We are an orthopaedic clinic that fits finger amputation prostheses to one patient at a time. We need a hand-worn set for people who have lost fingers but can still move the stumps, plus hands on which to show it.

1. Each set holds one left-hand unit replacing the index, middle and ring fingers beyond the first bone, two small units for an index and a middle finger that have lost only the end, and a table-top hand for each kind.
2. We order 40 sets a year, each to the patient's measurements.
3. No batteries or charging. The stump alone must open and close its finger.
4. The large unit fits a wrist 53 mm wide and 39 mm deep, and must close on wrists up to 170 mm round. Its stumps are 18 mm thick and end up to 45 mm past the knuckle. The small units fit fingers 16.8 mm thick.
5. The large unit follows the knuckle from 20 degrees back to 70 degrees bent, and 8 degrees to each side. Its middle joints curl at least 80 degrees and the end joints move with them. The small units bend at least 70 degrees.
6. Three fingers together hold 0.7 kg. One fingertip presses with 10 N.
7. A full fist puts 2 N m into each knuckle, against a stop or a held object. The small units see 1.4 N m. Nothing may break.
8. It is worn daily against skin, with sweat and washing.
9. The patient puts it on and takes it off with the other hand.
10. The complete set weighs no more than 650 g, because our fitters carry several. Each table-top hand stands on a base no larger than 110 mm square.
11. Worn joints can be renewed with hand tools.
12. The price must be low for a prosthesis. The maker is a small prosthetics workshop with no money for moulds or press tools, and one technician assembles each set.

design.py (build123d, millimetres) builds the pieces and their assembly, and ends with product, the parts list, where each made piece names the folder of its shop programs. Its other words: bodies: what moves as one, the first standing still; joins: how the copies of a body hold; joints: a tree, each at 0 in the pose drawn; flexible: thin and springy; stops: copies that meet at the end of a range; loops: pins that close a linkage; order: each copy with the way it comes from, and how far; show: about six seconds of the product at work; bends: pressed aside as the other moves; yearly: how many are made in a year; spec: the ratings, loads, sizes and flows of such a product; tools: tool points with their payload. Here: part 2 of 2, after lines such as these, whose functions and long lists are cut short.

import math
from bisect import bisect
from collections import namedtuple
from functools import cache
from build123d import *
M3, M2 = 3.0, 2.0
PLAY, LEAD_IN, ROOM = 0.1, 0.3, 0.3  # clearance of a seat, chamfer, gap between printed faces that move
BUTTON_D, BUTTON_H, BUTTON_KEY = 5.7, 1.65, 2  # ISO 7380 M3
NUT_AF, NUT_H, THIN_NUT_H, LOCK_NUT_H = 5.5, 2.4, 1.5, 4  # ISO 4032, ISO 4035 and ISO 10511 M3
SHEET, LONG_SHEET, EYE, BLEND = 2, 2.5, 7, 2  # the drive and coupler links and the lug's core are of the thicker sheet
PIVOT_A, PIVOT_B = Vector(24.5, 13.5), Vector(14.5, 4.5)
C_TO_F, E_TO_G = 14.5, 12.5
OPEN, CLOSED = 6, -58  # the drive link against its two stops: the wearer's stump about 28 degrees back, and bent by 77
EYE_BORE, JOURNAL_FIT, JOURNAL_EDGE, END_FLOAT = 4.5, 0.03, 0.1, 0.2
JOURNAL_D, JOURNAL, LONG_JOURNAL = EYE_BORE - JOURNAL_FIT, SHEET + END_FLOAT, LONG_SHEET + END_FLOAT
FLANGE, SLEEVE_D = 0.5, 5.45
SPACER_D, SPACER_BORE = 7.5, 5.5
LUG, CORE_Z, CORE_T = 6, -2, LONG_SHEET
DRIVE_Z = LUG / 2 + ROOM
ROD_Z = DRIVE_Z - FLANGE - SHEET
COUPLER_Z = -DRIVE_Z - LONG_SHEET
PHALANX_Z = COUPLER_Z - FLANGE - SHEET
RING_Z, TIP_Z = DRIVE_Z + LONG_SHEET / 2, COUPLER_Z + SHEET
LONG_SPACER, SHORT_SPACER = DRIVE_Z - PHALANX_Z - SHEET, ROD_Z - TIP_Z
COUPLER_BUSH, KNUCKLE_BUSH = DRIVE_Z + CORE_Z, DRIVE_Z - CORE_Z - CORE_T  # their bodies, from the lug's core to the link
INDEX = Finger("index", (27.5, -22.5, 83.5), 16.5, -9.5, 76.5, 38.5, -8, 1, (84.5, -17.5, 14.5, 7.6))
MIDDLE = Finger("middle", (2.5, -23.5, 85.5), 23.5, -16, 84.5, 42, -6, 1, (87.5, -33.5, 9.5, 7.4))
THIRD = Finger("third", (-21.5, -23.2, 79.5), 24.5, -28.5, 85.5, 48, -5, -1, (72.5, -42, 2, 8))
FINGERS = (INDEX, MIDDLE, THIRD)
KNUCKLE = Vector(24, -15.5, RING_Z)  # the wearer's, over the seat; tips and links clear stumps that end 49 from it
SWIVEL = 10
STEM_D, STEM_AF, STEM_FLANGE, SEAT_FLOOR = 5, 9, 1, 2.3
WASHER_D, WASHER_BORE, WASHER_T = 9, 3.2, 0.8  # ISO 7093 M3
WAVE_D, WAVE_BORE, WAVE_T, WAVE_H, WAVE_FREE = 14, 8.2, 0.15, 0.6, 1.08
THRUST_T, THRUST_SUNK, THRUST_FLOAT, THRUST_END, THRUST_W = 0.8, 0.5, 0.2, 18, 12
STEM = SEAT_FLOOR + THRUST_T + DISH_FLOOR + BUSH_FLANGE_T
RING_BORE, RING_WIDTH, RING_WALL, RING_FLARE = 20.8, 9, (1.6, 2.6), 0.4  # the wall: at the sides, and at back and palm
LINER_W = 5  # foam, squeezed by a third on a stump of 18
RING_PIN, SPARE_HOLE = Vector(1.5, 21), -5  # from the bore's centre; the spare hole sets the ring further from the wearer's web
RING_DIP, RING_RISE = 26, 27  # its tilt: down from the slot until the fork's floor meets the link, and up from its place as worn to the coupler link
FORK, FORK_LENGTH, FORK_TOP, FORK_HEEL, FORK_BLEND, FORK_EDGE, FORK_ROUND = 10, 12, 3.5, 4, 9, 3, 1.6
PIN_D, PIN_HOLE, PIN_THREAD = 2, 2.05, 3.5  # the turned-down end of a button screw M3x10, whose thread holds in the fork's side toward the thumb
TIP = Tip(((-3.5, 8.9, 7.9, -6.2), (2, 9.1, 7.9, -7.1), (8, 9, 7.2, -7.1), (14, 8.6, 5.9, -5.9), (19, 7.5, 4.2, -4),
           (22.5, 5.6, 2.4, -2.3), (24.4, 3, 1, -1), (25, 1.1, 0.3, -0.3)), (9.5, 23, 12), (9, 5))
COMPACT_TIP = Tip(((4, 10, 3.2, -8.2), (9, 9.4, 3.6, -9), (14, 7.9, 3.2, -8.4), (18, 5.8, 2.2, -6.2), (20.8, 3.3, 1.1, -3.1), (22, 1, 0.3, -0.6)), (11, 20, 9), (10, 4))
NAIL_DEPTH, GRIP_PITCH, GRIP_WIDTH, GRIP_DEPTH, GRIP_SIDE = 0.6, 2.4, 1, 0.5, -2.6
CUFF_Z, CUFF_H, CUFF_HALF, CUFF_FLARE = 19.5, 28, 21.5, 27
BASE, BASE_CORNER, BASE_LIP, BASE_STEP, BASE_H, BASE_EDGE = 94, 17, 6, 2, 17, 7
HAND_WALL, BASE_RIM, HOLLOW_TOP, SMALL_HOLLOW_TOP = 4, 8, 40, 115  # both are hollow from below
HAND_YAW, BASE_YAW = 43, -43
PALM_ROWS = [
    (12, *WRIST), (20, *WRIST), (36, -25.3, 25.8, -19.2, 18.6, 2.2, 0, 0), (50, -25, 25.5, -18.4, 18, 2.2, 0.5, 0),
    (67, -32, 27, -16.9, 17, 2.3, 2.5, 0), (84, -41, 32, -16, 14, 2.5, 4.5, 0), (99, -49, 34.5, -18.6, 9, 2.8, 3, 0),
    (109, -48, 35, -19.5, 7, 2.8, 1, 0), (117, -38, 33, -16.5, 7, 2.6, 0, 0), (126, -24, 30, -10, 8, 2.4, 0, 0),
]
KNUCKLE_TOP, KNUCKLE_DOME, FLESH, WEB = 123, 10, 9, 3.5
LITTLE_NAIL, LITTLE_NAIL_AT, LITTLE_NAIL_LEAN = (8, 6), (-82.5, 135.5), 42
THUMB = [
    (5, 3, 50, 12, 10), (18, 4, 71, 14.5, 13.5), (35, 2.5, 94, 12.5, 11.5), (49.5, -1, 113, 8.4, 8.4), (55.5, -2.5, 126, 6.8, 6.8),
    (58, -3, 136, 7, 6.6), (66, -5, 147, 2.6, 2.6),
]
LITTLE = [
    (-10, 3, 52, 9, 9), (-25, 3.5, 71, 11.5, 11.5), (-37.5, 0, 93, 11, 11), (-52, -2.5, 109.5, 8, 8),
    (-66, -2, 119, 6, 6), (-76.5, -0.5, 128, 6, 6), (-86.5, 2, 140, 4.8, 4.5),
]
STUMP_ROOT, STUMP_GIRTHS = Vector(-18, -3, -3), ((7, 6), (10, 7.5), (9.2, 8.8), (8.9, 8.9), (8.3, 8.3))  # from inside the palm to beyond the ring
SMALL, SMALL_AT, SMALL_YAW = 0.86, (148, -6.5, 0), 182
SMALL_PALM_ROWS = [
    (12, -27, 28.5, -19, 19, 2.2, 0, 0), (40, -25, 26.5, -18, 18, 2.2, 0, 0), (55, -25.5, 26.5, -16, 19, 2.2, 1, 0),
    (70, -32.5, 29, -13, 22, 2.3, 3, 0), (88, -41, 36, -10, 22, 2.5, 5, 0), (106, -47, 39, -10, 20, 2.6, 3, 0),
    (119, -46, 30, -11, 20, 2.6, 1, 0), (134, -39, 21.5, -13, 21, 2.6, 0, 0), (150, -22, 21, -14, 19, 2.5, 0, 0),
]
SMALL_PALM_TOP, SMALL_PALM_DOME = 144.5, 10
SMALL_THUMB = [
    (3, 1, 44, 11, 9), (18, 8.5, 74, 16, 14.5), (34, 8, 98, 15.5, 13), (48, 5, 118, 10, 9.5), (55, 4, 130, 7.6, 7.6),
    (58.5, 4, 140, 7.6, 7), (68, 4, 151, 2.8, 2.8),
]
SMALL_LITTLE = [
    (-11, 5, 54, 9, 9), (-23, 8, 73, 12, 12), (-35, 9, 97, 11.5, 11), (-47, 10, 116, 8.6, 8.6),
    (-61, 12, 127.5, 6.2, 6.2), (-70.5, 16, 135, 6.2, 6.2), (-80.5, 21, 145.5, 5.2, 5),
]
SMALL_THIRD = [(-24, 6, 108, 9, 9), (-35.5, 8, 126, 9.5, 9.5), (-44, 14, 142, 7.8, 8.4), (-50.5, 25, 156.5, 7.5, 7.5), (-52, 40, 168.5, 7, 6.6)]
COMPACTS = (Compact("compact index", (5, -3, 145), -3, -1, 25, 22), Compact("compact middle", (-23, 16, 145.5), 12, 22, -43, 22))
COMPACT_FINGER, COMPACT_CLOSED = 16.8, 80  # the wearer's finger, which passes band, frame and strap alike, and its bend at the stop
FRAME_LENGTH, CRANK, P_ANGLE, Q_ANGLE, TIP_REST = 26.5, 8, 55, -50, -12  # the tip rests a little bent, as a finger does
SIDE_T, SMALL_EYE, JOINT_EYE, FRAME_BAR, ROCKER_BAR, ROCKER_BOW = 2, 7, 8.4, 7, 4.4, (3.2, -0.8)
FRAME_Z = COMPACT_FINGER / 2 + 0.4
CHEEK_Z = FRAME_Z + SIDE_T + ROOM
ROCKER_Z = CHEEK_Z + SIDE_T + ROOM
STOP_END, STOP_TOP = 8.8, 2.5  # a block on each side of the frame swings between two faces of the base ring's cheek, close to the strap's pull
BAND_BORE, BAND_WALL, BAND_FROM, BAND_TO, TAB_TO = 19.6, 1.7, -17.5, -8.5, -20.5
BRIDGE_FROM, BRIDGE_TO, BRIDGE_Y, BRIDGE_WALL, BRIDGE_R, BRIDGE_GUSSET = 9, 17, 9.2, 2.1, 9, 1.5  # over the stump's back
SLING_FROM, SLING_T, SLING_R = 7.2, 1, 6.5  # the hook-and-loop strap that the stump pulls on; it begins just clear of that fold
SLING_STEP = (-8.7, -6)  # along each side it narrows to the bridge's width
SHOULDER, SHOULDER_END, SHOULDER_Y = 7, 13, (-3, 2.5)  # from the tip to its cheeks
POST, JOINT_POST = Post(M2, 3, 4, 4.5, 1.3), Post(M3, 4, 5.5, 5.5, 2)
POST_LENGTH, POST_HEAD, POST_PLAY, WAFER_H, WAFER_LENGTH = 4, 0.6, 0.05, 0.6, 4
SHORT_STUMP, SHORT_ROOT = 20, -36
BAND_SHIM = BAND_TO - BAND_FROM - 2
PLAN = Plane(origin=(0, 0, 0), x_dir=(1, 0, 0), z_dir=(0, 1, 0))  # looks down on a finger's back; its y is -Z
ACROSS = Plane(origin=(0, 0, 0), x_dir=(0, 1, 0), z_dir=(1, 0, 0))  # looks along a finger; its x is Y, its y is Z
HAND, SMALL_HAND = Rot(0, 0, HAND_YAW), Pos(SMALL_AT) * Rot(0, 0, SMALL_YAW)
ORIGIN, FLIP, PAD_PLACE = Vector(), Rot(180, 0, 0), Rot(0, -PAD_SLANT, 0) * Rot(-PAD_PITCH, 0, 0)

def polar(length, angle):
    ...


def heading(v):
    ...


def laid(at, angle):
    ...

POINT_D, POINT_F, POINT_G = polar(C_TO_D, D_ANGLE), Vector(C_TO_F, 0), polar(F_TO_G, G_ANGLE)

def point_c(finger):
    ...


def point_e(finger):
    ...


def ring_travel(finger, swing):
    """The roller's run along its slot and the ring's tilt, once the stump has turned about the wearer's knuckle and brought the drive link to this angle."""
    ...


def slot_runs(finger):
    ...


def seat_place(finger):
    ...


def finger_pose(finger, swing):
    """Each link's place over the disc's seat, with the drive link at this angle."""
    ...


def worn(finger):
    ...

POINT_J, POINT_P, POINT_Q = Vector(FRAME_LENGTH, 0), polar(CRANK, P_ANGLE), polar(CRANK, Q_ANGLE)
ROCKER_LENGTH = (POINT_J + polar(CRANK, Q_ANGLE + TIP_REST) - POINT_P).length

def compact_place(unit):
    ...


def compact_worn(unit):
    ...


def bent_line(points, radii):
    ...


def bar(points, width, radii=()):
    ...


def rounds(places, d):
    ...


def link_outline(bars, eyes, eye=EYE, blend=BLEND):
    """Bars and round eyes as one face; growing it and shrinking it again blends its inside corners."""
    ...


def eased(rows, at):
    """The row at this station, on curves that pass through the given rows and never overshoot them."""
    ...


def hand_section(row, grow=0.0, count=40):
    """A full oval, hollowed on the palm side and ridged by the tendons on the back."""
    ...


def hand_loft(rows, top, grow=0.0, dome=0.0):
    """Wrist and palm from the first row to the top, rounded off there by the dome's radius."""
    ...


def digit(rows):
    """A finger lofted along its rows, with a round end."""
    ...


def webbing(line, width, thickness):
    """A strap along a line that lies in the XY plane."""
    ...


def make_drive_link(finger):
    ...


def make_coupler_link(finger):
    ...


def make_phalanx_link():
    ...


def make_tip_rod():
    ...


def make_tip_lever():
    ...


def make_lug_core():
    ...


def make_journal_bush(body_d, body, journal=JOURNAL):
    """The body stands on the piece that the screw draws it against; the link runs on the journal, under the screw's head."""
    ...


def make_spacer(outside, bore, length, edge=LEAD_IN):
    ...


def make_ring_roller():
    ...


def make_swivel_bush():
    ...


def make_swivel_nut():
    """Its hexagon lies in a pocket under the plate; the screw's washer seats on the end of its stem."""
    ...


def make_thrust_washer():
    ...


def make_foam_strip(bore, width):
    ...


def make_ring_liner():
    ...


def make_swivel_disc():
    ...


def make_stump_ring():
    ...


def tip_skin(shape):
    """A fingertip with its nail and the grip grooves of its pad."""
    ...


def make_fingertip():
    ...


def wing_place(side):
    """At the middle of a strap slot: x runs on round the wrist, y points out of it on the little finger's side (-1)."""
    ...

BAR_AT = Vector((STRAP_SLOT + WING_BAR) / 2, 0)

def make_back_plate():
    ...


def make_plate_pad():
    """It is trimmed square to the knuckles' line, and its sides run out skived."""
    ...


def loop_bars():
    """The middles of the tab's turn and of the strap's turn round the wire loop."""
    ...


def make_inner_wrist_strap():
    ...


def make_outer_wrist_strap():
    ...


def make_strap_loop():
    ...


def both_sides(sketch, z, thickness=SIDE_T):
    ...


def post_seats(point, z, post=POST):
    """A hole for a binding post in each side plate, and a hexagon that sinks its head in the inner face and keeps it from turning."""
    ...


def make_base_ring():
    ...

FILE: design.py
def make_compact_frame():
    with BuildSketch() as side:
        add([bar([ORIGIN, POINT_J], FRAME_BAR), rounds([ORIGIN], JOINT_EYE)])
        Polygon((JOINT_EYE / 2, FRAME_BAR / 2), (BRIDGE_FROM, FRAME_BAR / 2), (BRIDGE_FROM, FRAME_BAR / 2 + BRIDGE_GUSSET), align=None)
    with BuildSketch() as block:
        Polygon((JOINT_EYE / 2 - 1, -FRAME_BAR / 2), (STOP_END, -FRAME_BAR / 2), (STOP_END, STOP_TOP), (JOINT_EYE / 2 - 1, STOP_TOP), align=None)
        Circle(JOINT_EYE / 2 + ROOM, mode=Mode.SUBTRACT)
    with BuildPart() as frame:
        add([both_sides(side.sketch, FRAME_Z), both_sides(block.sketch, FRAME_Z + SIDE_T, SIDE_T + ROOM)])
        with BuildSketch(ACROSS.offset(BRIDGE_FROM)):
            Rectangle(BRIDGE_Y + BRIDGE_WALL, 2 * (FRAME_Z + SIDE_T), align=(Align.MIN, Align.CENTER))
            fillet(vertices().group_by(Axis.X)[-1], BRIDGE_R)
            Ellipse(BRIDGE_Y, FRAME_Z, mode=Mode.SUBTRACT)
        extrude(amount=BRIDGE_TO - BRIDGE_FROM)
        add([post_seats(ORIGIN, FRAME_Z, JOINT_POST), post_seats(POINT_J, FRAME_Z)], mode=Mode.SUBTRACT)
    return frame.part


def sling_line():
    """Across the finger, x toward its back: from its glued end over the bridge, under the stump, and over the bridge again onto itself."""
    lap, lift = SLING_T + 0.04, SLING_T / 2 + 0.02
    top, side, palm, r = BRIDGE_Y + BRIDGE_WALL + lift, FRAME_Z + SIDE_T + lift, -(COMPACT_FINGER + SLING_T) / 2, BRIDGE_R + lift
    end = top - r - SLING_T / 2
    return bent_line([(end, side), (top, side), (top, -side), (palm, -side), (palm, side + lap), (top + lap, side + lap), (top + lap, -side - lap), (end, -side - lap)],
                     [r, r, SLING_R, SLING_R, r + lap, r + lap])


def make_stump_strap():
    with BuildPart() as strap:
        with Locations(ACROSS.offset((SLING_FROM + BRIDGE_TO) / 2)):
            add(webbing(sling_line(), BRIDGE_TO - SLING_FROM, SLING_T))
        with BuildSketch():
            Polygon((SLING_FROM, SLING_STEP[0]), (BRIDGE_FROM, SLING_STEP[1]), (BRIDGE_FROM, 2 * BRIDGE_Y), (SLING_FROM, 2 * BRIDGE_Y), align=None)
        extrude(amount=ROCKER_Z, both=True, mode=Mode.SUBTRACT)
    return strap.part


def make_compact_rocker():
    """It bows round the screw heads of both joints."""
    ends = [ORIGIN, (ROCKER_LENGTH, 0)]
    bow = bar([ends[0], (CRANK, ROCKER_BOW[0]), (ROCKER_LENGTH - CRANK, ROCKER_BOW[1]), ends[1]], ROCKER_BAR, [12, 20])
    with BuildPart() as rocker:
        extrude(link_outline([bow], ends, SMALL_EYE - 1), amount=SIDE_T)
        with Locations(*ends):
            Hole((POST.barrel + POST_PLAY) / 2)
    return rocker.part


def make_band_shim():
    return make_foam_strip(BAND_BORE, BAND_SHIM)


def make_compact_tip():
    base, (low, high), wide = COMPACT_TIP.rows[0][0], SHOULDER_Y, CHEEK_Z + SIDE_T
    with BuildSketch() as cheek:
        add(bar([ORIGIN, POINT_Q], SMALL_EYE))
        add(bar([ORIGIN, (SHOULDER - SMALL_EYE / 2, (low + high) / 2), POINT_Q], SMALL_EYE - 1, [1]))
    with BuildPart() as tip:
        add(tip_skin(COMPACT_TIP))
        for x, z in ((base, wide), (SHOULDER, wide), (SHOULDER_END, FRAME_Z / 2)):
            with BuildSketch(ACROSS.offset(x)):
                with Locations(((low + high) / 2, 0)):
                    RectangleRounded(high - low, 2 * z, SIDE_T - PLAY)
        loft(ruled=True)
        # an arch under the base clears the stump's end, and lets the posts in
        with Locations(POINT_Q):
            Cylinder(SMALL_EYE / 2, 2 * CHEEK_Z, mode=Mode.SUBTRACT)
        add(both_sides(cheek.sketch, CHEEK_Z))
        add(post_seats(POINT_Q, CHEEK_Z), mode=Mode.SUBTRACT)
        Hole((POST.barrel + POST_PLAY) / 2)
    return tip.part


# Display hands


def stand():
    with BuildPart() as base:
        for side, height, edge in ((BASE, BASE_LIP, BASE_STEP - 0.5), (BASE - 2 * BASE_STEP, BASE_H, BASE_EDGE)):
            with BuildSketch():
                RectangleRounded(side, side, BASE_CORNER - (BASE - side) / 2, rotation=BASE_YAW)
            extrude(amount=height)
            fillet(base.faces().sort_by(Axis.Z)[-1].edges(), edge)
        with BuildSketch():
            RectangleRounded(BASE - 2 * BASE_RIM, BASE - 2 * BASE_RIM, BASE_CORNER - BASE_RIM / 2, rotation=BASE_YAW)
        extrude(amount=BASE_H - HAND_WALL, mode=Mode.SUBTRACT)
    return base.part


def hollow(rows, top):
    """It follows the wrist, and closes in a roof of 45 degrees, which prints without support."""
    row = eased(rows, top)
    rise = (row[4] - row[3] - HAND_WALL) / 2 - HAND_WALL
    roof = Solid.make_loft([hand_section(row, -HAND_WALL), hand_section((top + rise, *row[1:]), -HAND_WALL - rise)])
    return hand_loft(rows, top, -HAND_WALL) + roof


def stump_rows(finger):
    """Over the seat: out of the palm, through the knuckle and the ring, to the stump's end."""
    place, end, r = finger_pose(finger, finger.swing).ring, Vector(finger.stump[:3]), finger.stump[3]
    ring, behind = place.position, (place * Pos(-RING_WIDTH, 0)).position
    line = [KNUCKLE + STUMP_ROOT, KNUCKLE, (KNUCKLE + 3 * behind) / 4, ring, (2 * ring + end) / 3]
    return [(*point, *girth) for point, girth in zip(line, STUMP_GIRTHS)] + [(*end, r, r)]


def make_display_hand():
    with BuildPart() as nail:
        with BuildSketch(Plane.XZ):
            with Locations(LITTLE_NAIL_AT):
                RectangleRounded(*LITTLE_NAIL, 0.4 * LITTLE_NAIL[1], rotation=90 + LITTLE_NAIL_LEAN)
        extrude(amount=FLESH)
        add(Pos(0, NAIL_DEPTH) * digit(LITTLE), mode=Mode.SUBTRACT)
    with BuildPart() as hand:
        add(hand_loft(PALM_ROWS, KNUCKLE_TOP, dome=KNUCKLE_DOME))
        for rows in (THUMB, LITTLE):
            add(digit(rows))
            fillet(hand.edges(Select.NEW), FLESH)
        for finger in FINGERS:
            add(seat_place(finger) * digit(stump_rows(finger)))
            fillet(hand.edges(Select.NEW), WEB)
        add(nail.part, mode=Mode.SUBTRACT)
        add(stand())
        add(hollow(PALM_ROWS, HOLLOW_TOP), mode=Mode.SUBTRACT)
    return hand.part


def short_stump(unit):
    """It is as thick as the wearer's finger up to its joint; from there its back slopes to its end."""
    r, slope = COMPACT_FINGER / 2, math.radians(unit.bend)
    rows = [(x, 0, 0, r, r) for x in (SHORT_ROOT, BAND_FROM, BAND_TO / 2)]
    for x in (BRIDGE_FROM, SHORT_STUMP):
        deep = (r + BRIDGE_Y / math.cos(slope) - min(x + 2, BRIDGE_TO) * math.tan(slope) - 2 * ROOM) / 2
        rows.append((x, deep - r, 0, deep + 1, deep))
    return digit(rows)


def make_small_display_hand():
    with BuildPart() as hand:
        add(hand_loft(SMALL_PALM_ROWS, SMALL_PALM_TOP, dome=SMALL_PALM_DOME))
        for rows, blend in ((SMALL_THUMB, FLESH), (SMALL_LITTLE, FLESH), (SMALL_THIRD, WEB)):
            add(digit(rows))
            fillet(hand.edges(Select.NEW), blend)
        add(stand())
        add(hollow(SMALL_PALM_ROWS, SMALL_HOLLOW_TOP), mode=Mode.SUBTRACT)
        scale(by=SMALL, about=(0, 0, 0))
        for unit in COMPACTS:
            add(compact_place(unit) * short_stump(unit))
    return hand.part


# Standard parts


def shank(d, length):
    with BuildPart() as thread:
        Cylinder(d / 2, length, align=(Align.CENTER, Align.CENTER, Align.MAX))
        chamfer(thread.edges().sort_by(Axis.Z)[0], 0.12 * d)
    return thread.part


def key_socket(top, across_flats, depth):
    with BuildPart() as socket:
        with BuildSketch(Plane.XY.offset(top)):
            RegularPolygon(across_flats / 2, 6, major_radius=False)
        extrude(amount=-depth)
    return socket.part


def make_button_screw(length):
    with BuildPart() as screw:
        with BuildSketch(Plane.XZ):
            with BuildLine():
                Polyline((1.2, BUTTON_H), (0, BUTTON_H), (0, 0), (BUTTON_D / 2, 0), (BUTTON_D / 2, 0.25))
                RadiusArc((1.2, BUTTON_H), (BUTTON_D / 2, 0.25), 3)
            make_face()
        revolve()
        add(shank(M3, length))
        add(key_socket(BUTTON_H, BUTTON_KEY, 1.1), mode=Mode.SUBTRACT)
    return screw.part


def make_cap_screw(d, length, head_d, key):
    with BuildPart() as screw:
        Cylinder(head_d / 2, d, align=(Align.CENTER, Align.CENTER, Align.MIN))
        chamfer(screw.edges().sort_by(Axis.Z)[-1], d / 10)
        add(shank(d, length))
        add(key_socket(d, key, 0.55 * d), mode=Mode.SUBTRACT)
    return screw.part


def make_ring_pin():
    """A button screw with its end turned down."""
    with BuildPart() as pin:
        add([make_button_screw(PIN_THREAD), shank(PIN_D, FORK)])
    return pin.part


def make_binding_post(size):
    with BuildPart() as post:
        with BuildSketch():
            RegularPolygon(size.flats / 2, 6, major_radius=False)
        extrude(amount=POST_HEAD)
        with BuildSketch(Plane.XY.offset(POST_HEAD)):
            Circle(size.barrel / 2)
        extrude(amount=POST_LENGTH)
        chamfer(post.edges().filter_by(GeomType.CIRCLE).sort_by(Axis.Z)[-1], JOURNAL_EDGE)
        Hole(size.thread / 2)
    return post.part


def make_post_screw(size):
    with BuildPart() as screw:
        Cylinder(size.head / 2, WAFER_H, align=(Align.CENTER, Align.CENTER, Align.MIN))
        fillet(screw.edges().sort_by(Axis.Z)[-1], WAFER_H / 2)
        add(shank(size.thread, WAFER_LENGTH))
        add(key_socket(WAFER_H, size.key, 1), mode=Mode.SUBTRACT)
    return screw.part


def make_swivel_washer():
    with BuildPart() as washer:
        Cylinder(WASHER_D / 2, WASHER_T, align=(Align.CENTER, Align.CENTER, Align.MIN))
        Hole(WASHER_BORE / 2)
    return washer.part


def make_wave_washer():
    """At its working height."""
    wave, turns = (WAVE_H - WAVE_T) / 2, [math.radians(10 * k) for k in range(36)]
    rims = [Edge.make_spline([(d / 2 * math.cos(a), d / 2 * math.sin(a), wave + wave * math.cos(3 * a)) for a in turns], periodic=True) for d in (WAVE_BORE, WAVE_D)]
    with BuildPart() as washer:
        extrude(Face.make_surface_from_curves(*rims), amount=WAVE_T, dir=(0, 0, 1))
    return washer.part


def make_nut(height=NUT_H):
    flats = min(height, NUT_H)
    with BuildPart() as nut:
        with BuildSketch(Plane.XZ):
            Polygon((0, 0), (NUT_AF / 2, 0), (3.3, 0.34), (3.3, flats - 0.34), (NUT_AF / 2, flats), (0, flats), align=None)
        revolve()
        with BuildSketch():
            RegularPolygon(NUT_AF / 2, 6, major_radius=False)
        extrude(amount=flats, mode=Mode.INTERSECT)
        if height > flats:
            with BuildSketch(Plane.XY.offset(flats)):
                Circle(2.6)
            extrude(amount=height - flats)
            fillet(nut.edges().sort_by(Axis.Z)[-1], 0.6)
        Hole(M3 / 2)
    return nut.part


def at(point, z, flipped=False):
    """A place on a pivot; a flipped screw or nut faces the little finger."""
    return Pos(point) * Pos(0, 0, z) * (FLIP if flipped else Pos())


def post_places(unit):
    """At the stump's joint, the tip's joint, P and Q, each on the thumb's side and then on the other."""
    u = compact_worn(unit)
    seats = ((u.frame, ORIGIN, FRAME_Z), (u.frame, POINT_J, FRAME_Z), (u.base, POINT_P, CHEEK_Z), (u.tip, POINT_Q, CHEEK_Z))
    return [place * at(point, side * z, side < 0) for place, point, z in seats for side in (1, -1)]


if __name__ == "__main__":
    index, middle, third = poses = [worn(finger) for finger in FINGERS]
    each, units = list(zip(poses, FINGERS)), [compact_worn(unit) for unit in COMPACTS]
    disc, ring, fingertip, bush, thrust_washer = make_swivel_disc(), make_stump_ring(), make_fingertip(), make_swivel_bush(), make_thrust_washer()
    phalanx, rod, lever, roller, ring_pin = make_phalanx_link(), make_tip_rod(), make_tip_lever(), make_ring_roller(), make_ring_pin()

    pivot_bush, long_sleeve, short_sleeve = make_journal_bush(EYE, FLANGE), make_journal_bush(SLEEVE_D, LONG_SPACER), make_journal_bush(SLEEVE_D, SHORT_SPACER)
    coupler_bush, knuckle_bush, heel_bush = (make_journal_bush(EYE, body, LONG_JOURNAL) for body in (COUPLER_BUSH, KNUCKLE_BUSH, FLANGE))
    long_spacer, short_spacer = make_spacer(SPACER_D, SPACER_BORE, LONG_SPACER), make_spacer(SPACER_D, SPACER_BORE, SHORT_SPACER)
    core, liner, swivel_nut, swivel_washer, wave_washer = make_lug_core(), make_ring_liner(), make_swivel_nut(), make_swivel_washer(), make_wave_washer()
    screw_8, screw_10, screw_14, screw_18 = (make_button_screw(length) for length in (8, 10, 14, 18))
    nut, thin_nut, lock_nut = make_nut(), make_nut(THIN_NUT_H), make_nut(LOCK_NUT_H)
    cap_screw_6, cap_screw_10 = (make_cap_screw(M3, length, 5.5, 2.5) for length in (6, 10))
    post, post_screw, joint_post, joint_screw = make_binding_post(POST), make_post_screw(POST), make_binding_post(JOINT_POST), make_post_screw(JOINT_POST)
    base_ring, band_shim, frame, sling = make_base_ring(), make_band_shim(), make_compact_frame(), make_stump_strap()
    rocker, compact_tip = make_compact_rocker(), make_compact_tip()
    seat = PLAN.location * Pos(0, 0, -THRUST_T)
    strap_z, (tab_turn, strap_turn), post_end = CUFF_Z + CUFF_H / 2, loop_bars(), Pos(0, 0, POST_HEAD + POST_LENGTH)
    assembly = Compound(children=[
        HAND * make_display_hand(),  # Display hand-1
        HAND * make_back_plate(),  # Back plate-1
        HAND * PAD_PLACE * make_plate_pad(),  # Plate pad-1
        HAND * Pos(0, 0, strap_z) * make_inner_wrist_strap(),  # Inner wrist strap-1
        HAND * Pos(0, 0, strap_z) * make_outer_wrist_strap(),  # Outer wrist strap-1
        HAND * Pos(0, 0, strap_z) * laid((tab_turn + strap_turn) / 2, heading(strap_turn - tab_turn)) * Rot(90, 0, 0) * make_strap_loop(),  # Strap loop-1
        *[p.disc * seat * Pos(0, 0, -SEAT_FLOOR) * swivel_nut for p in poses],  # Swivel nut
        *[p.disc * seat * Pos(0, 0, -WAVE_H) * wave_washer for p in poses],  # Wave washer
        *[p.disc * seat * thrust_washer for p in poses],  # Thrust washer
        *[p.disc * disc for p in poses],  # Swivel disc
        *[p.disc * core for p in poses],  # Lug core
        *[p.disc * seat * Pos(0, 0, THRUST_FLOAT) * bush for p in poses],  # Swivel bush
        *[p.disc * seat * Pos(0, 0, STEM - SEAT_FLOOR) * swivel_washer for p in poses],  # Swivel washer
        *[p.disc * seat * Pos(0, 0, STEM - SEAT_FLOOR + WASHER_T) * cap_screw_6 for p in poses],  # Swivel screw
        index.drive * Pos(0, 0, DRIVE_Z) * make_drive_link(INDEX),  # Index drive link-1
        middle.drive * Pos(0, 0, DRIVE_Z) * make_drive_link(MIDDLE),  # Middle drive link-1
        third.drive * Pos(0, 0, DRIVE_Z) * make_drive_link(THIRD),  # Third drive link-1
        index.coupler * Pos(0, 0, COUPLER_Z) * make_coupler_link(INDEX),  # Index coupler link-1
        middle.coupler * Pos(0, 0, COUPLER_Z) * make_coupler_link(MIDDLE),  # Middle coupler link-1
        third.coupler * Pos(0, 0, COUPLER_Z) * make_coupler_link(THIRD),  # Third coupler link-1
        *[p.ring * ring for p in poses],  # Stump ring
        *[p.ring * ACROSS.offset(-LINER_W / 2).location * Rot(0, 0, 90) * liner for p in poses],  # Ring liner
        *[p.ring * at(RING_PIN, -LONG_SHEET / 2) * roller for p in poses],  # Ring roller
        *[p.ring * at(RING_PIN, FORK / 2) * ring_pin for p in poses],  # Ring pin
        *[p.phalanx * Pos(0, 0, PHALANX_Z) * phalanx for p in poses],  # Phalanx link
        *[p.rod * Pos(0, 0, ROD_Z) * rod for p in poses],  # Tip rod
        *[p.tip * Pos(0, 0, COUPLER_Z) * lever for p in poses],  # Tip lever
        *[p.tip * Pos(0, 0, TIP_Z) * fingertip for p in poses],  # Fingertip
        *[p.disc * at(PIVOT_A, CORE_Z, True) * coupler_bush for p in poses],  # Coupler bush
        *[p.disc * at(PIVOT_B, CORE_Z + CORE_T) * knuckle_bush for p in poses],  # Knuckle bush
        *[p.phalanx * at(POINT_D, PHALANX_Z + SHEET) * heel_bush for p in poses],  # Heel bush
        *[place * pivot_bush for p, f in each for place in (p.drive * at(point_e(f), DRIVE_Z, True), p.tip * at(ORIGIN, COUPLER_Z, True))],  # Pivot bush
        *[p.drive * at(point_c(f), DRIVE_Z, True) * long_sleeve for p, f in each],  # Long sleeve
        *[p.drive * at(point_c(f), DRIVE_Z, True) * long_spacer for p, f in each],  # Long spacer
        *[p.tip * at(POINT_G, TIP_Z) * short_sleeve for p in poses],  # Short sleeve
        *[p.tip * at(POINT_G, TIP_Z) * short_spacer for p in poses],  # Short spacer
        *[p.disc * at(PIVOT_A, COUPLER_Z - END_FLOAT, True) * screw_8 for p in poses],  # Coupler screw
        *[p.disc * at(PIVOT_A, CORE_Z + CORE_T) * thin_nut for p in poses],  # Coupler nut
        *[p.disc * at(PIVOT_B, DRIVE_Z + LONG_JOURNAL) * screw_14 for p in poses],  # Knuckle screw
        *[p.disc * at(PIVOT_B, CORE_Z, True) * lock_nut for p in poses],  # Knuckle nut
        *[p.drive * at(point_c(f), PHALANX_Z - END_FLOAT, True) * screw_18 for p, f in each],  # Middle screw
        *[p.drive * at(point_c(f), DRIVE_Z + LONG_SHEET) * nut for p, f in each],  # Middle nut
        *[p.phalanx * at(POINT_D, COUPLER_Z + LONG_JOURNAL) * screw_10 for p in poses],  # Heel screw
        *[p.phalanx * at(POINT_D, PHALANX_Z, True) * lock_nut for p in poses],  # Heel nut
        *[p.drive * at(point_e(f), ROD_Z - END_FLOAT, True) * screw_8 for p, f in each],  # Rod screw
        *[p.drive * at(point_e(f), DRIVE_Z + LONG_SHEET) * nut for p, f in each],  # Rod nut
        *[p.tip * at(ORIGIN, PHALANX_Z - END_FLOAT, True) * screw_10 for p in (index, middle)],  # Tip screw
        third.tip * at(ORIGIN, TIP_Z) * cap_screw_10,  # Third tip screw-1
        *[p.tip * at(ORIGIN, TIP_Z if f.nut_side > 0 else PHALANX_Z - END_FLOAT, f.nut_side < 0) * lock_nut for p, f in each],  # Tip nut
        *[p.tip * at(POINT_G, ROD_Z + JOURNAL) * screw_14 for p in poses],  # Horn screw
        *[p.tip * at(POINT_G, COUPLER_Z, True) * lock_nut for p in poses],  # Horn nut
        SMALL_HAND * make_small_display_hand(),  # Small display hand-1
        *[u.base * base_ring for u in units],  # Base ring
        *[u.base * ACROSS.offset(BAND_FROM + LEAD_IN).location * band_shim for u in units],  # Band shim
        *[u.frame * frame for u in units],  # Compact frame
        *[u.frame * sling for u in units],  # Stump strap
        *[u.rocker * Pos(0, 0, z) * rocker for u in units for z in (ROCKER_Z, -ROCKER_Z - SIDE_T)],  # Compact rocker
        *[u.tip * compact_tip for u in units],  # Compact tip
        *[place * joint_post for unit in COMPACTS for place in post_places(unit)[:2]],  # Joint post
        *[place * post_end * joint_screw for unit in COMPACTS for place in post_places(unit)[:2]],  # Joint screw
        *[place * post for unit in COMPACTS for place in post_places(unit)[2:]],  # Binding post
        *[place * post_end * post_screw for unit in COMPACTS for place in post_places(unit)[2:]],  # Post screw
    ])


def made(material, finish, *names):
    return {name: {"folder": name.lower().replace(" ", "_"), "material": material, "finish": finish} for name in names}


def bought(standard, finish, *names):
    return {name: {"bought": standard, "finish": finish} for name in names}


def threaded(name, finish, grams, size, end):
    thread = {"male": end < 0, "d": size.thread, "pitch": {M2: 0.4, M3: 0.5}[size.thread], "from": [0, 0, 0], "to": [0, 0, end]}
    return {"bought": name, "material": "stainless steel 304", "finish": finish, "grams": grams, "threads": [thread]}


def pivot(place, point=ORIGIN, z=0.0):
    return {"at": list((place * at(point, z)).position), "axis": list(Plane(place).z_dir)}


def hinge(name, on, moves, where, **more):
    return {"name": name, "type": "hinge", "on": on, "moves": moves, **where, **more}


def way(place, *v):
    return list((place * Pos(*v)).position - place.position)


def put(copy, place=None, *toward, travel=20):
    return {"put": [copy]} if place is None else {"put": [copy], "from": way(place, *toward), "travel": travel}


def group(name, *steps):
    return {"group": name, "steps": list(steps)}


def copies(k, *pieces):
    return [f"{piece}-{k}" for piece in pieces]


def pad_point(finger):
    x, _, _, pad = TIP.rows[3]
    return list((worn(finger).tip * Pos(x, pad, TIP_Z)).position)


# The wearer's stumps are the only drive: there is no motor, cable, board or cell.
PAYLOAD, PINCH = 0.7, 10  # kg in three fingers, newtons at one tip
STOP_TORQUE, COMPACT_TORQUE = 3.8, 1.4  # newton metres against a stop or the thing held: a fist of 2 at the wearer's knuckle, geared up by the link; at a compact unit's joint
CURL = 90  # degrees of the middle joint
# The display hands are rigid, so the prostheses are taken off them to be worked
LIFT, AWAY, LIFT_LEAN, LIFT_BACK, STRAP_OPEN, TAB_OPEN, COMPACT_LIFT = 90, 170, 15, 20, 160, 105, 50
# The main unit comes off like a glove: each ring follows its own stump. By the plate's lift, for each finger: knuckle, swivel, the ring's slide and its tilt
GLOVE = {
    7: ((-1.5, -2.5, 2, 4), (-4.5, 0.5, -0.5, 0), (-5, 1.5, -0.5, 3.5)),
    16: ((-3, -7, 4, 10), (-10, -0.5, 4, 6), (-11.5, 4.5, -0.5, 11.5)),
    30: ((-5.5, -9, 8.5, 14.5), (-18, -0.5, 5.5, 6.5), (-21, 8, -0.5, 18)),
    48: ((-6, -8, 8.5, 13), (-27, 0, 5.5, 10.5), (-27.5, 10, -0.5, 21)),
}
LIFT_PLACE = HAND * Rot(LIFT_BACK, 0, 0) * Rot(0, -LIFT_LEAN, 0)
STRAPS = {"inner strap": -STRAP_OPEN, "outer strap": TAB_OPEN}
bodies = {
    "stands": ["Display hand-1", "Small display hand-1"],
    "plate": ["Back plate-1", "Plate pad-1", *(copy for k in (1, 2, 3) for copy in copies(k, "Swivel nut", "Wave washer", "Thrust washer", "Swivel bush", "Swivel washer", "Swivel screw"))],
    "outer strap": ["Outer wrist strap-1", "Strap loop-1"],
    "inner strap": ["Inner wrist strap-1"],
}
joints = [{"name": "take off", "type": "slide", "on": "stands", "moves": "plate", "at": list(worn(MIDDLE).disc.position), "axis": way(LIFT_PLACE, 0, 0, 1),
           "range": [0, AWAY], "comes_out": True, "holds_by": "hand", "after": STRAPS}]
OFF = {"take off": AWAY}
# the strap and the loop's tab are each sewn round a wing's bar; the strap is drawn tight through the loop, and closes on itself by hook and loop
for side, (name, angle) in zip((1, -1), STRAPS.items()):
    joints += [hinge(name, "plate", name, pivot(HAND * wing_place(side), BAR_AT, CUFF_Z + CUFF_H / 2), range=sorted([0, angle]), flexes=bodies[name][0],
                     after={"inner strap": -STRAP_OPEN} if side < 0 else {})]
loops, stops = [], []
joins = [["Plate pad-1", "Back plate-1", "glue"]]
bench = [put("Back plate-1"), *(put(f"Swivel nut-{k}", worn(f).disc, 0, -1, 0) for k, f in enumerate(FINGERS, 1)), put("Plate pad-1", HAND, 0, 1, 0, travel=30)]
for k, finger in reversed(list(enumerate(FINGERS, 1))):
    n, p = finger.name, worn(finger)
    drive_link, coupler_link = (f"{n.title()} {piece}-1" for piece in ("drive link", "coupler link"))
    tip_screw = f"Tip screw-{k}" if finger.nut_side > 0 else "Third tip screw-1"
    bush_a, bush_b, bush_d, bush_e, bush_f = *copies(k, "Coupler bush", "Knuckle bush", "Heel bush"), f"Pivot bush-{2 * k - 1}", f"Pivot bush-{2 * k}"
    bodies |= {
        f"{n} disc": [*copies(k, "Swivel disc", "Lug core", "Coupler screw", "Coupler nut", "Knuckle screw", "Knuckle nut"), bush_a, bush_b],
        f"{n} drive": [drive_link, bush_e, *copies(k, "Long sleeve", "Long spacer", "Middle screw", "Middle nut", "Rod screw", "Rod nut")],
        f"{n} ring": copies(k, "Stump ring", "Ring liner", "Ring pin", "Ring roller"),
        f"{n} coupler": [coupler_link],
        f"{n} phalanx": [*copies(k, "Phalanx link", "Heel screw", "Heel nut"), bush_d],
        f"{n} rod": [f"Tip rod-{k}"],
        f"{n} tip": [*copies(k, "Tip lever", "Fingertip", "Tip nut", "Horn screw", "Short sleeve", "Short spacer", "Horn nut"), tip_screw, bush_f],
    }
    joins += [[*copies(k, *pair), "glue"] for pair in (("Tip lever", "Fingertip"), ("Ring liner", "Stump ring"), ("Lug core", "Swivel disc"))]
    # like the stumps in them, the rings lie side by side: a finger that swivels takes its neighbours along
    along = {f"{other.name} swivel": SWIVEL if j > k else -SWIVEL for j, other in enumerate(FINGERS, 1) if j != k}
    joints += [
        hinge(f"{n} swivel", "plate", f"{n} disc", {"at": list(p.disc.position), "axis": way(p.disc, 0, 1, 0)}, range=[-SWIVEL, SWIVEL],
              holds_by=copies(k, "Swivel disc", "Thrust washer"), after=OFF | along),
        hinge(f"{n} knuckle", f"{n} disc", f"{n} drive", pivot(p.drive, z=RING_Z), range=[CLOSED - finger.swing, OPEN - finger.swing],
              holds_by=[f"Ring liner-{k}", "Display hand-1"], after=OFF),  # the ring grips its stump
        {"name": f"{n} ring", "type": "turn-slide", "on": f"{n} drive", "moves": f"{n} ring", "at": list((p.ring * Pos(RING_PIN)).position), "axis": way(p.drive, polar(1, finger.slope)),
         "about": way(p.drive, 0, 0, 1), "range": {"slide": slot_runs(finger), "turn": [finger.slope - RING_DIP, RING_RISE]}, "holds_by": "hand", "after": OFF},
        hinge(f"{n} middle joint", f"{n} drive", f"{n} phalanx", pivot(p.phalanx, z=PHALANX_Z + 1)),
        hinge(f"{n} coupler", f"{n} phalanx", f"{n} coupler", pivot(p.phalanx, POINT_D, COUPLER_Z + 1)),
        hinge(f"{n} rod", f"{n} drive", f"{n} rod", pivot(p.rod, z=ROD_Z + 1)),
        hinge(f"{n} tip joint", f"{n} phalanx", f"{n} tip", pivot(p.tip, z=PHALANX_Z + 1)),
    ]
    loops += [
        {"between": [f"{n} disc", f"{n} coupler"], **pivot(p.coupler, z=COUPLER_Z + 1)},
        {"between": [f"{n} rod", f"{n} tip"], **pivot(p.tip, POINT_G, ROD_Z + 1)},
    ]
    meetings = ((OPEN, [drive_link, f"Lug core-{k}"]), (CLOSED, [drive_link, f"Lug core-{k}"]), (CLOSED, [coupler_link, f"Long spacer-{k}"]))
    stops += [{"joint": f"{n} knuckle", "at": end - finger.swing, "between": pair} for end, pair in meetings]
    stops += [{"joint": f"{n} swivel", "at": end, "between": [f"Lug core-{k}", "Back plate-1"]} for end in (-SWIVEL, SWIVEL)]
    stops += [{"joint": f"{n} ring.slide", "at": end, "between": [f"Ring roller-{k}", drive_link]} for end in slot_runs(finger)]
    thumb, little, back = (p.disc, 0, 0, 1), (p.disc, 0, 0, -1), (p.disc, 0, 1, 0)
    # each bush and sleeve goes into its eye, and each spacer onto its sleeve, before the two sides of the finger come together
    bench += [
        group(f"{n} fingertip", put(f"Fingertip-{k}"), put(f"Tip lever-{k}", p.tip, -1, 0, 0)),
        group(f"{n} coupler side", put(coupler_link), put(bush_d, *little), put(f"Heel screw-{k}", *thumb), put(f"Phalanx link-{k}", *little), put(f"Heel nut-{k}", *little),
              put(bush_f, *thumb), put(f"@{n} fingertip", *thumb), put(tip_screw, p.disc, 0, 0, -finger.nut_side), put(f"Tip nut-{k}", p.disc, 0, 0, finger.nut_side),
              put(bush_a, *thumb), put(f"Long sleeve-{k}", *thumb), put(f"Long spacer-{k}", *thumb)),
        group(f"{n} ring", put(f"Stump ring-{k}"), put(f"Ring liner-{k}", p.ring, 1, 0, 0)),
        group(f"{n} rod", put(f"Tip rod-{k}"), put(bush_e, *thumb)),
        group(f"{n} drive side", put(drive_link), put(f"Ring roller-{k}", *thumb), put(f"@{n} ring", p.drive, 0, -1, 0), put(f"Ring pin-{k}", *thumb),
              put(f"@{n} rod", *little), put(f"Rod screw-{k}", *little), put(f"Rod nut-{k}", *thumb), put(bush_b, *little), put(f"Short sleeve-{k}", *little), put(f"Short spacer-{k}", *little)),
        group(f"{n} finger", put(f"Swivel disc-{k}"), put(f"Lug core-{k}", p.disc, 1, 0, 0, travel=30), put(f"Knuckle nut-{k}", *little),
              put(f"@{n} coupler side", *little, travel=30), put(f"Coupler screw-{k}", *little), put(f"Coupler nut-{k}", *thumb),
              put(f"@{n} drive side", *thumb, travel=30), put(f"Knuckle screw-{k}", *thumb),
              put(f"Middle screw-{k}", *little), put(f"Middle nut-{k}", *thumb), put(f"Horn screw-{k}", *thumb), put(f"Horn nut-{k}", *little)),
        put(f"Wave washer-{k}", *back),
        put(f"Thrust washer-{k}", *back),
        put(f"@{n} finger", *back, travel=80),
        put(f"Swivel bush-{k}", *back),
        put(f"Swivel washer-{k}", *back),
        put(f"Swivel screw-{k}", *back),
    ]
order = [
    put("Display hand-1"),
    group("prosthesis", *bench),
    put("@prosthesis", LIFT_PLACE, 0, 0, 1, travel=AWAY),
    {"put": ["Outer wrist strap-1"], "in_place": "threaded"},
    {"put": ["Strap loop-1"], "along": "Outer wrist strap-1"},
    {"put": ["Inner wrist strap-1"], "in_place": "threaded"},
    put("Small display hand-1", HAND, 0, 0, 1),
]
for k, unit in enumerate(COMPACTS, 1):
    n, u = unit.name, compact_worn(unit)
    posts, screws = ([f"{piece}-{count * k - i}" for piece, count in zip(pieces, (2, 6)) for i in reversed(range(count))] for pieces in (("Joint post", "Binding post"), ("Joint screw", "Post screw")))
    rockers = {"near": f"Compact rocker-{2 * k - 1}", "far": f"Compact rocker-{2 * k}"}
    bodies |= {f"{n} base": copies(k, "Base ring", "Band shim") + posts[4:6] + screws[4:6], f"{n} frame": copies(k, "Compact frame", "Stump strap") + posts[:4] + screws[:4],
               f"{n} tip": [f"Compact tip-{k}", *posts[6:], *screws[6:]]}
    joins += [[*copies(k, soft, hard), "glue"] for soft, hard in (("Band shim", "Base ring"), ("Stump strap", "Compact frame"))]
    joints += [
        {"name": f"{n} off", "type": "turn-slide", "on": "stands", "moves": f"{n} base", "at": list(u.base.position), "axis": way(u.base, 1, 0, 0),
         "range": {"slide": [0, COMPACT_LIFT], "turn": sorted([0, -unit.twist])}, "loose": True, "after": {f"{n} off.slide": COMPACT_LIFT}},
        hinge(f"{n} joint", f"{n} base", f"{n} frame", pivot(u.frame), range=[unit.bend - COMPACT_CLOSED, unit.bend], holds_by="hand"),
        hinge(f"{n} tip joint", f"{n} frame", f"{n} tip", pivot(u.tip)),
    ]
    for side, (which, rocker_copy) in zip((1, -1), rockers.items()):
        bodies[f"{n} {which} rocker"] = [rocker_copy]
        joints += [hinge(f"{n} {which} rocker", f"{n} base", f"{n} {which} rocker", pivot(u.rocker, z=side * (ROCKER_Z + SIDE_T / 2)))]
        loops += [{"between": [f"{n} {which} rocker", f"{n} tip"], **pivot(u.tip, POINT_Q, side * (ROCKER_Z + SIDE_T / 2))}]
    stops += [{"joint": f"{n} joint", "at": unit.bend - bend, "between": copies(k, "Compact frame", "Base ring")} for bend in (0, COMPACT_CLOSED)]
    # the posts go in from between the sides, at Q from the palm and elsewhere from the back
    inside = [{"put": [copy], "path": [way(u.base, 0, 0, (POST_LENGTH + 3) * (i % 2 * 2 - 1)), way(u.tip, -3, -30, 0) if i > 5 else way(u.frame, 0, 30, 0)]} for i, copy in enumerate(posts)]
    outside = [put(copy, u.base, 0, 0, 1 - i % 2 * 2) for i, copy in enumerate([*rockers.values(), *screws])]
    order += [
        group(f"{n} frame", put(f"Compact frame-{k}"), {"put": [f"Stump strap-{k}"], "in_place": "wound"}),
        group(n, put(f"Base ring-{k}"), put(f"Band shim-{k}", u.base, -1, 0, 0), put(f"@{n} frame", u.frame, 1, 0, 0), put(f"Compact tip-{k}", u.frame, 1, 0, 0), *inside, *outside),
        put(f"@{n}", u.base, 1, 0, 0, travel=COMPACT_LIFT),
    ]


def fingers(*settings):
    return {f"{finger.name} {joint}": value for finger, values in zip(FINGERS, settings) for joint, value in zip(("knuckle", "swivel", "ring.slide", "ring.turn"), values)}


def grip(*shares, spread=0):
    """Each finger this share of the way from straight to a fist, the compact units like index and middle; the rings run along their slots and tilt with the stumps."""
    swings = [OPEN + share * (CLOSED - OPEN) for share in shares]
    main = [(swing - finger.swing, side * spread, *ring_travel(finger, swing)) for finger, swing, side in zip(FINGERS, swings, (-1, 0, 1))]
    return fingers(*main) | {f"{unit.name} joint": unit.bend - share * COMPACT_CLOSED for unit, share in zip(COMPACTS, shares)}


show = [
    *({"move": {name: angle}, "seconds": 0.3} for name, angle in STRAPS.items()),
    *({"move": {"take off": lift, **fingers(*settings), **{f"{unit.name} off.slide": lift for unit in COMPACTS}}, "seconds": 0.3, "steady": True} for lift, settings in GLOVE.items()),
    {"move": {"take off": LIFT, **grip(0, 0, 0), **{f"{unit.name} off.turn": -unit.twist for unit in COMPACTS}}, "seconds": 0.9},
    {"move": grip(1, 1, 1), "seconds": 1.3},
    {"move": grip(0, 0, 0, spread=SWIVEL), "seconds": 1.2},
    {"move": grip(0, 1, 1), "seconds": 1},
    {"move": grip(0.5, 0.5, 0.5), "seconds": 0.8},
]

BLACK, WHITE, BEIGE, BRIGHT, DARK = "black plastic", "white plastic", "#c4ad7f plastic", "stainless steel", "blackened steel"
product = {
    "name": "Finger prostheses",
    "yearly": 40,
    "pieces": {
        # the links and the lug's core are of quarter-hard sheet, ASTM A666, which yields at 515 MPa
        **made("stainless steel 304", BRIGHT, "Index drive link", "Middle drive link", "Third drive link", "Index coupler link", "Middle coupler link", "Third coupler link", "Phalanx link", "Tip rod", "Tip lever"),
        **made("stainless steel 304", DARK, "Lug core"),
        **made("stainless steel 303", BRIGHT, "Swivel nut"),
        **made("phosphor bronze", "bronze", "Pivot bush", "Coupler bush", "Knuckle bush", "Heel bush", "Long sleeve", "Short sleeve", "Ring roller"),
        **made("PETG", BLACK, "Back plate", "Swivel disc", "Fingertip"),
        **made("PA12", BLACK, "Base ring", "Compact frame", "Compact rocker", "Compact tip"),
        **made("PETG", WHITE, "Stump ring"),
        **made("acetal (POM)", WHITE, "Long spacer", "Short spacer"),
        **made("acetal (POM)", BLACK, "Thrust washer", "Swivel bush"),
        **made("felt", "black felt", "Plate pad"),  # washable polyester
        **made("foam", "black foam", "Band shim"),
        **made("foam", "white foam", "Ring liner"),
        **made("fabric", "black fabric", "Inner wrist strap", "Outer wrist strap", "Stump strap"),  # hook-and-loop webbing
        **made("PLA", BEIGE, "Display hand", "Small display hand"),
        # all M3 screws are stainless A4-80, the dark ones black-oxidised
        **bought("ISO4762 M3x6", BRIGHT, "Swivel screw"),
        **bought("ISO4762 M3x10", BRIGHT, "Third tip screw"),
        **bought("ISO7380 M3x8", DARK, "Coupler screw", "Rod screw"),
        **bought("ISO7380 M3x10", DARK, "Heel screw", "Tip screw"),
        **bought("ISO7380 M3x14", DARK, "Knuckle screw", "Horn screw"),
        **bought("ISO7380 M3x18", BRIGHT, "Middle screw"),
        **bought("ISO4032 M3", BRIGHT, "Middle nut", "Rod nut"),
        **bought("ISO4035 M3", BRIGHT, "Coupler nut"),
        **bought("ISO10511 M3", DARK, "Knuckle nut"),
        **bought("ISO10511 M3", BRIGHT, "Heel nut", "Tip nut", "Horn nut"),
        "Ring pin": threaded("button head screw M3 x 10, its end turned down to a 2 mm pin", BRIGHT, 0.55, JOINT_POST, -PIN_THREAD),
        "Swivel washer": {"bought": "large washer ISO 7093 M3, 3.2 x 9 x 0.8", "material": "stainless steel 304", "finish": DARK, "grams": 0.35},
        "Wave washer": {"bought": f"wave spring washer 8 x 14 x 0.15, free height {WAVE_FREE}, 25 N", "material": "stainless spring steel 301", "finish": BRIGHT, "grams": 0.12, "flexible": True},
        "Strap loop": {"bought": "welded rectangular loop for 22 mm webbing, wire 2.5", "material": "stainless steel 304", "finish": DARK, "grams": 2.5},
        "Joint post": threaded("binding post M3, barrel 4 x 4, hexagon head 5.5", BRIGHT, 0.27, JOINT_POST, POST_HEAD + POST_LENGTH),
        "Joint screw": threaded("wafer head screw M3 x 4, hexagon socket, with locking patch", DARK, 0.3, JOINT_POST, -WAFER_LENGTH),
        "Binding post": threaded("binding post M2, barrel 3 x 4, hexagon head 4", BRIGHT, 0.17, POST, POST_HEAD + POST_LENGTH),
        "Post screw": threaded("wafer head screw M2 x 4, hexagon socket, with locking patch", DARK, 0.15, POST, -WAFER_LENGTH),
    },
    "bodies": bodies,
    "joins": joins,
    "joints": joints,
    "loops": loops,
    "stops": stops,
    "bends": [["Inner wrist strap-1", "Strap loop-1"]],  # the strap is drawn out of the loop as it opens
    "tools": [{"on": f"Fingertip-{k}", "at": pad_point(finger), "payload_kg": PAYLOAD / len(FINGERS)} for k, finger in enumerate(FINGERS, 1)],
    "spec": {
        "grams": 500,
        "loads": [{"on": f"Fingertip-{k}", "newtons": PINCH, "way": way(worn(finger).tip, 0, 1, 0), "at": pad_point(finger)} for k, finger in enumerate(FINGERS, 1)]
        + [{"joint": f"{finger.name} knuckle", "newton_metres": STOP_TORQUE} for finger in FINGERS]
        + [{"joint": f"{unit.name} joint", "newton_metres": COMPACT_TORQUE} for unit in COMPACTS],
        "work": [{"drive": f"{finger.name} knuckle", "by": "finger", "out": f"{finger.name} middle joint", "travel": CURL, "newtons": PINCH * (C_TO_F + TIP.rows[3][0])} for finger in FINGERS],
    },
    "order": order,
    "show": show,
}
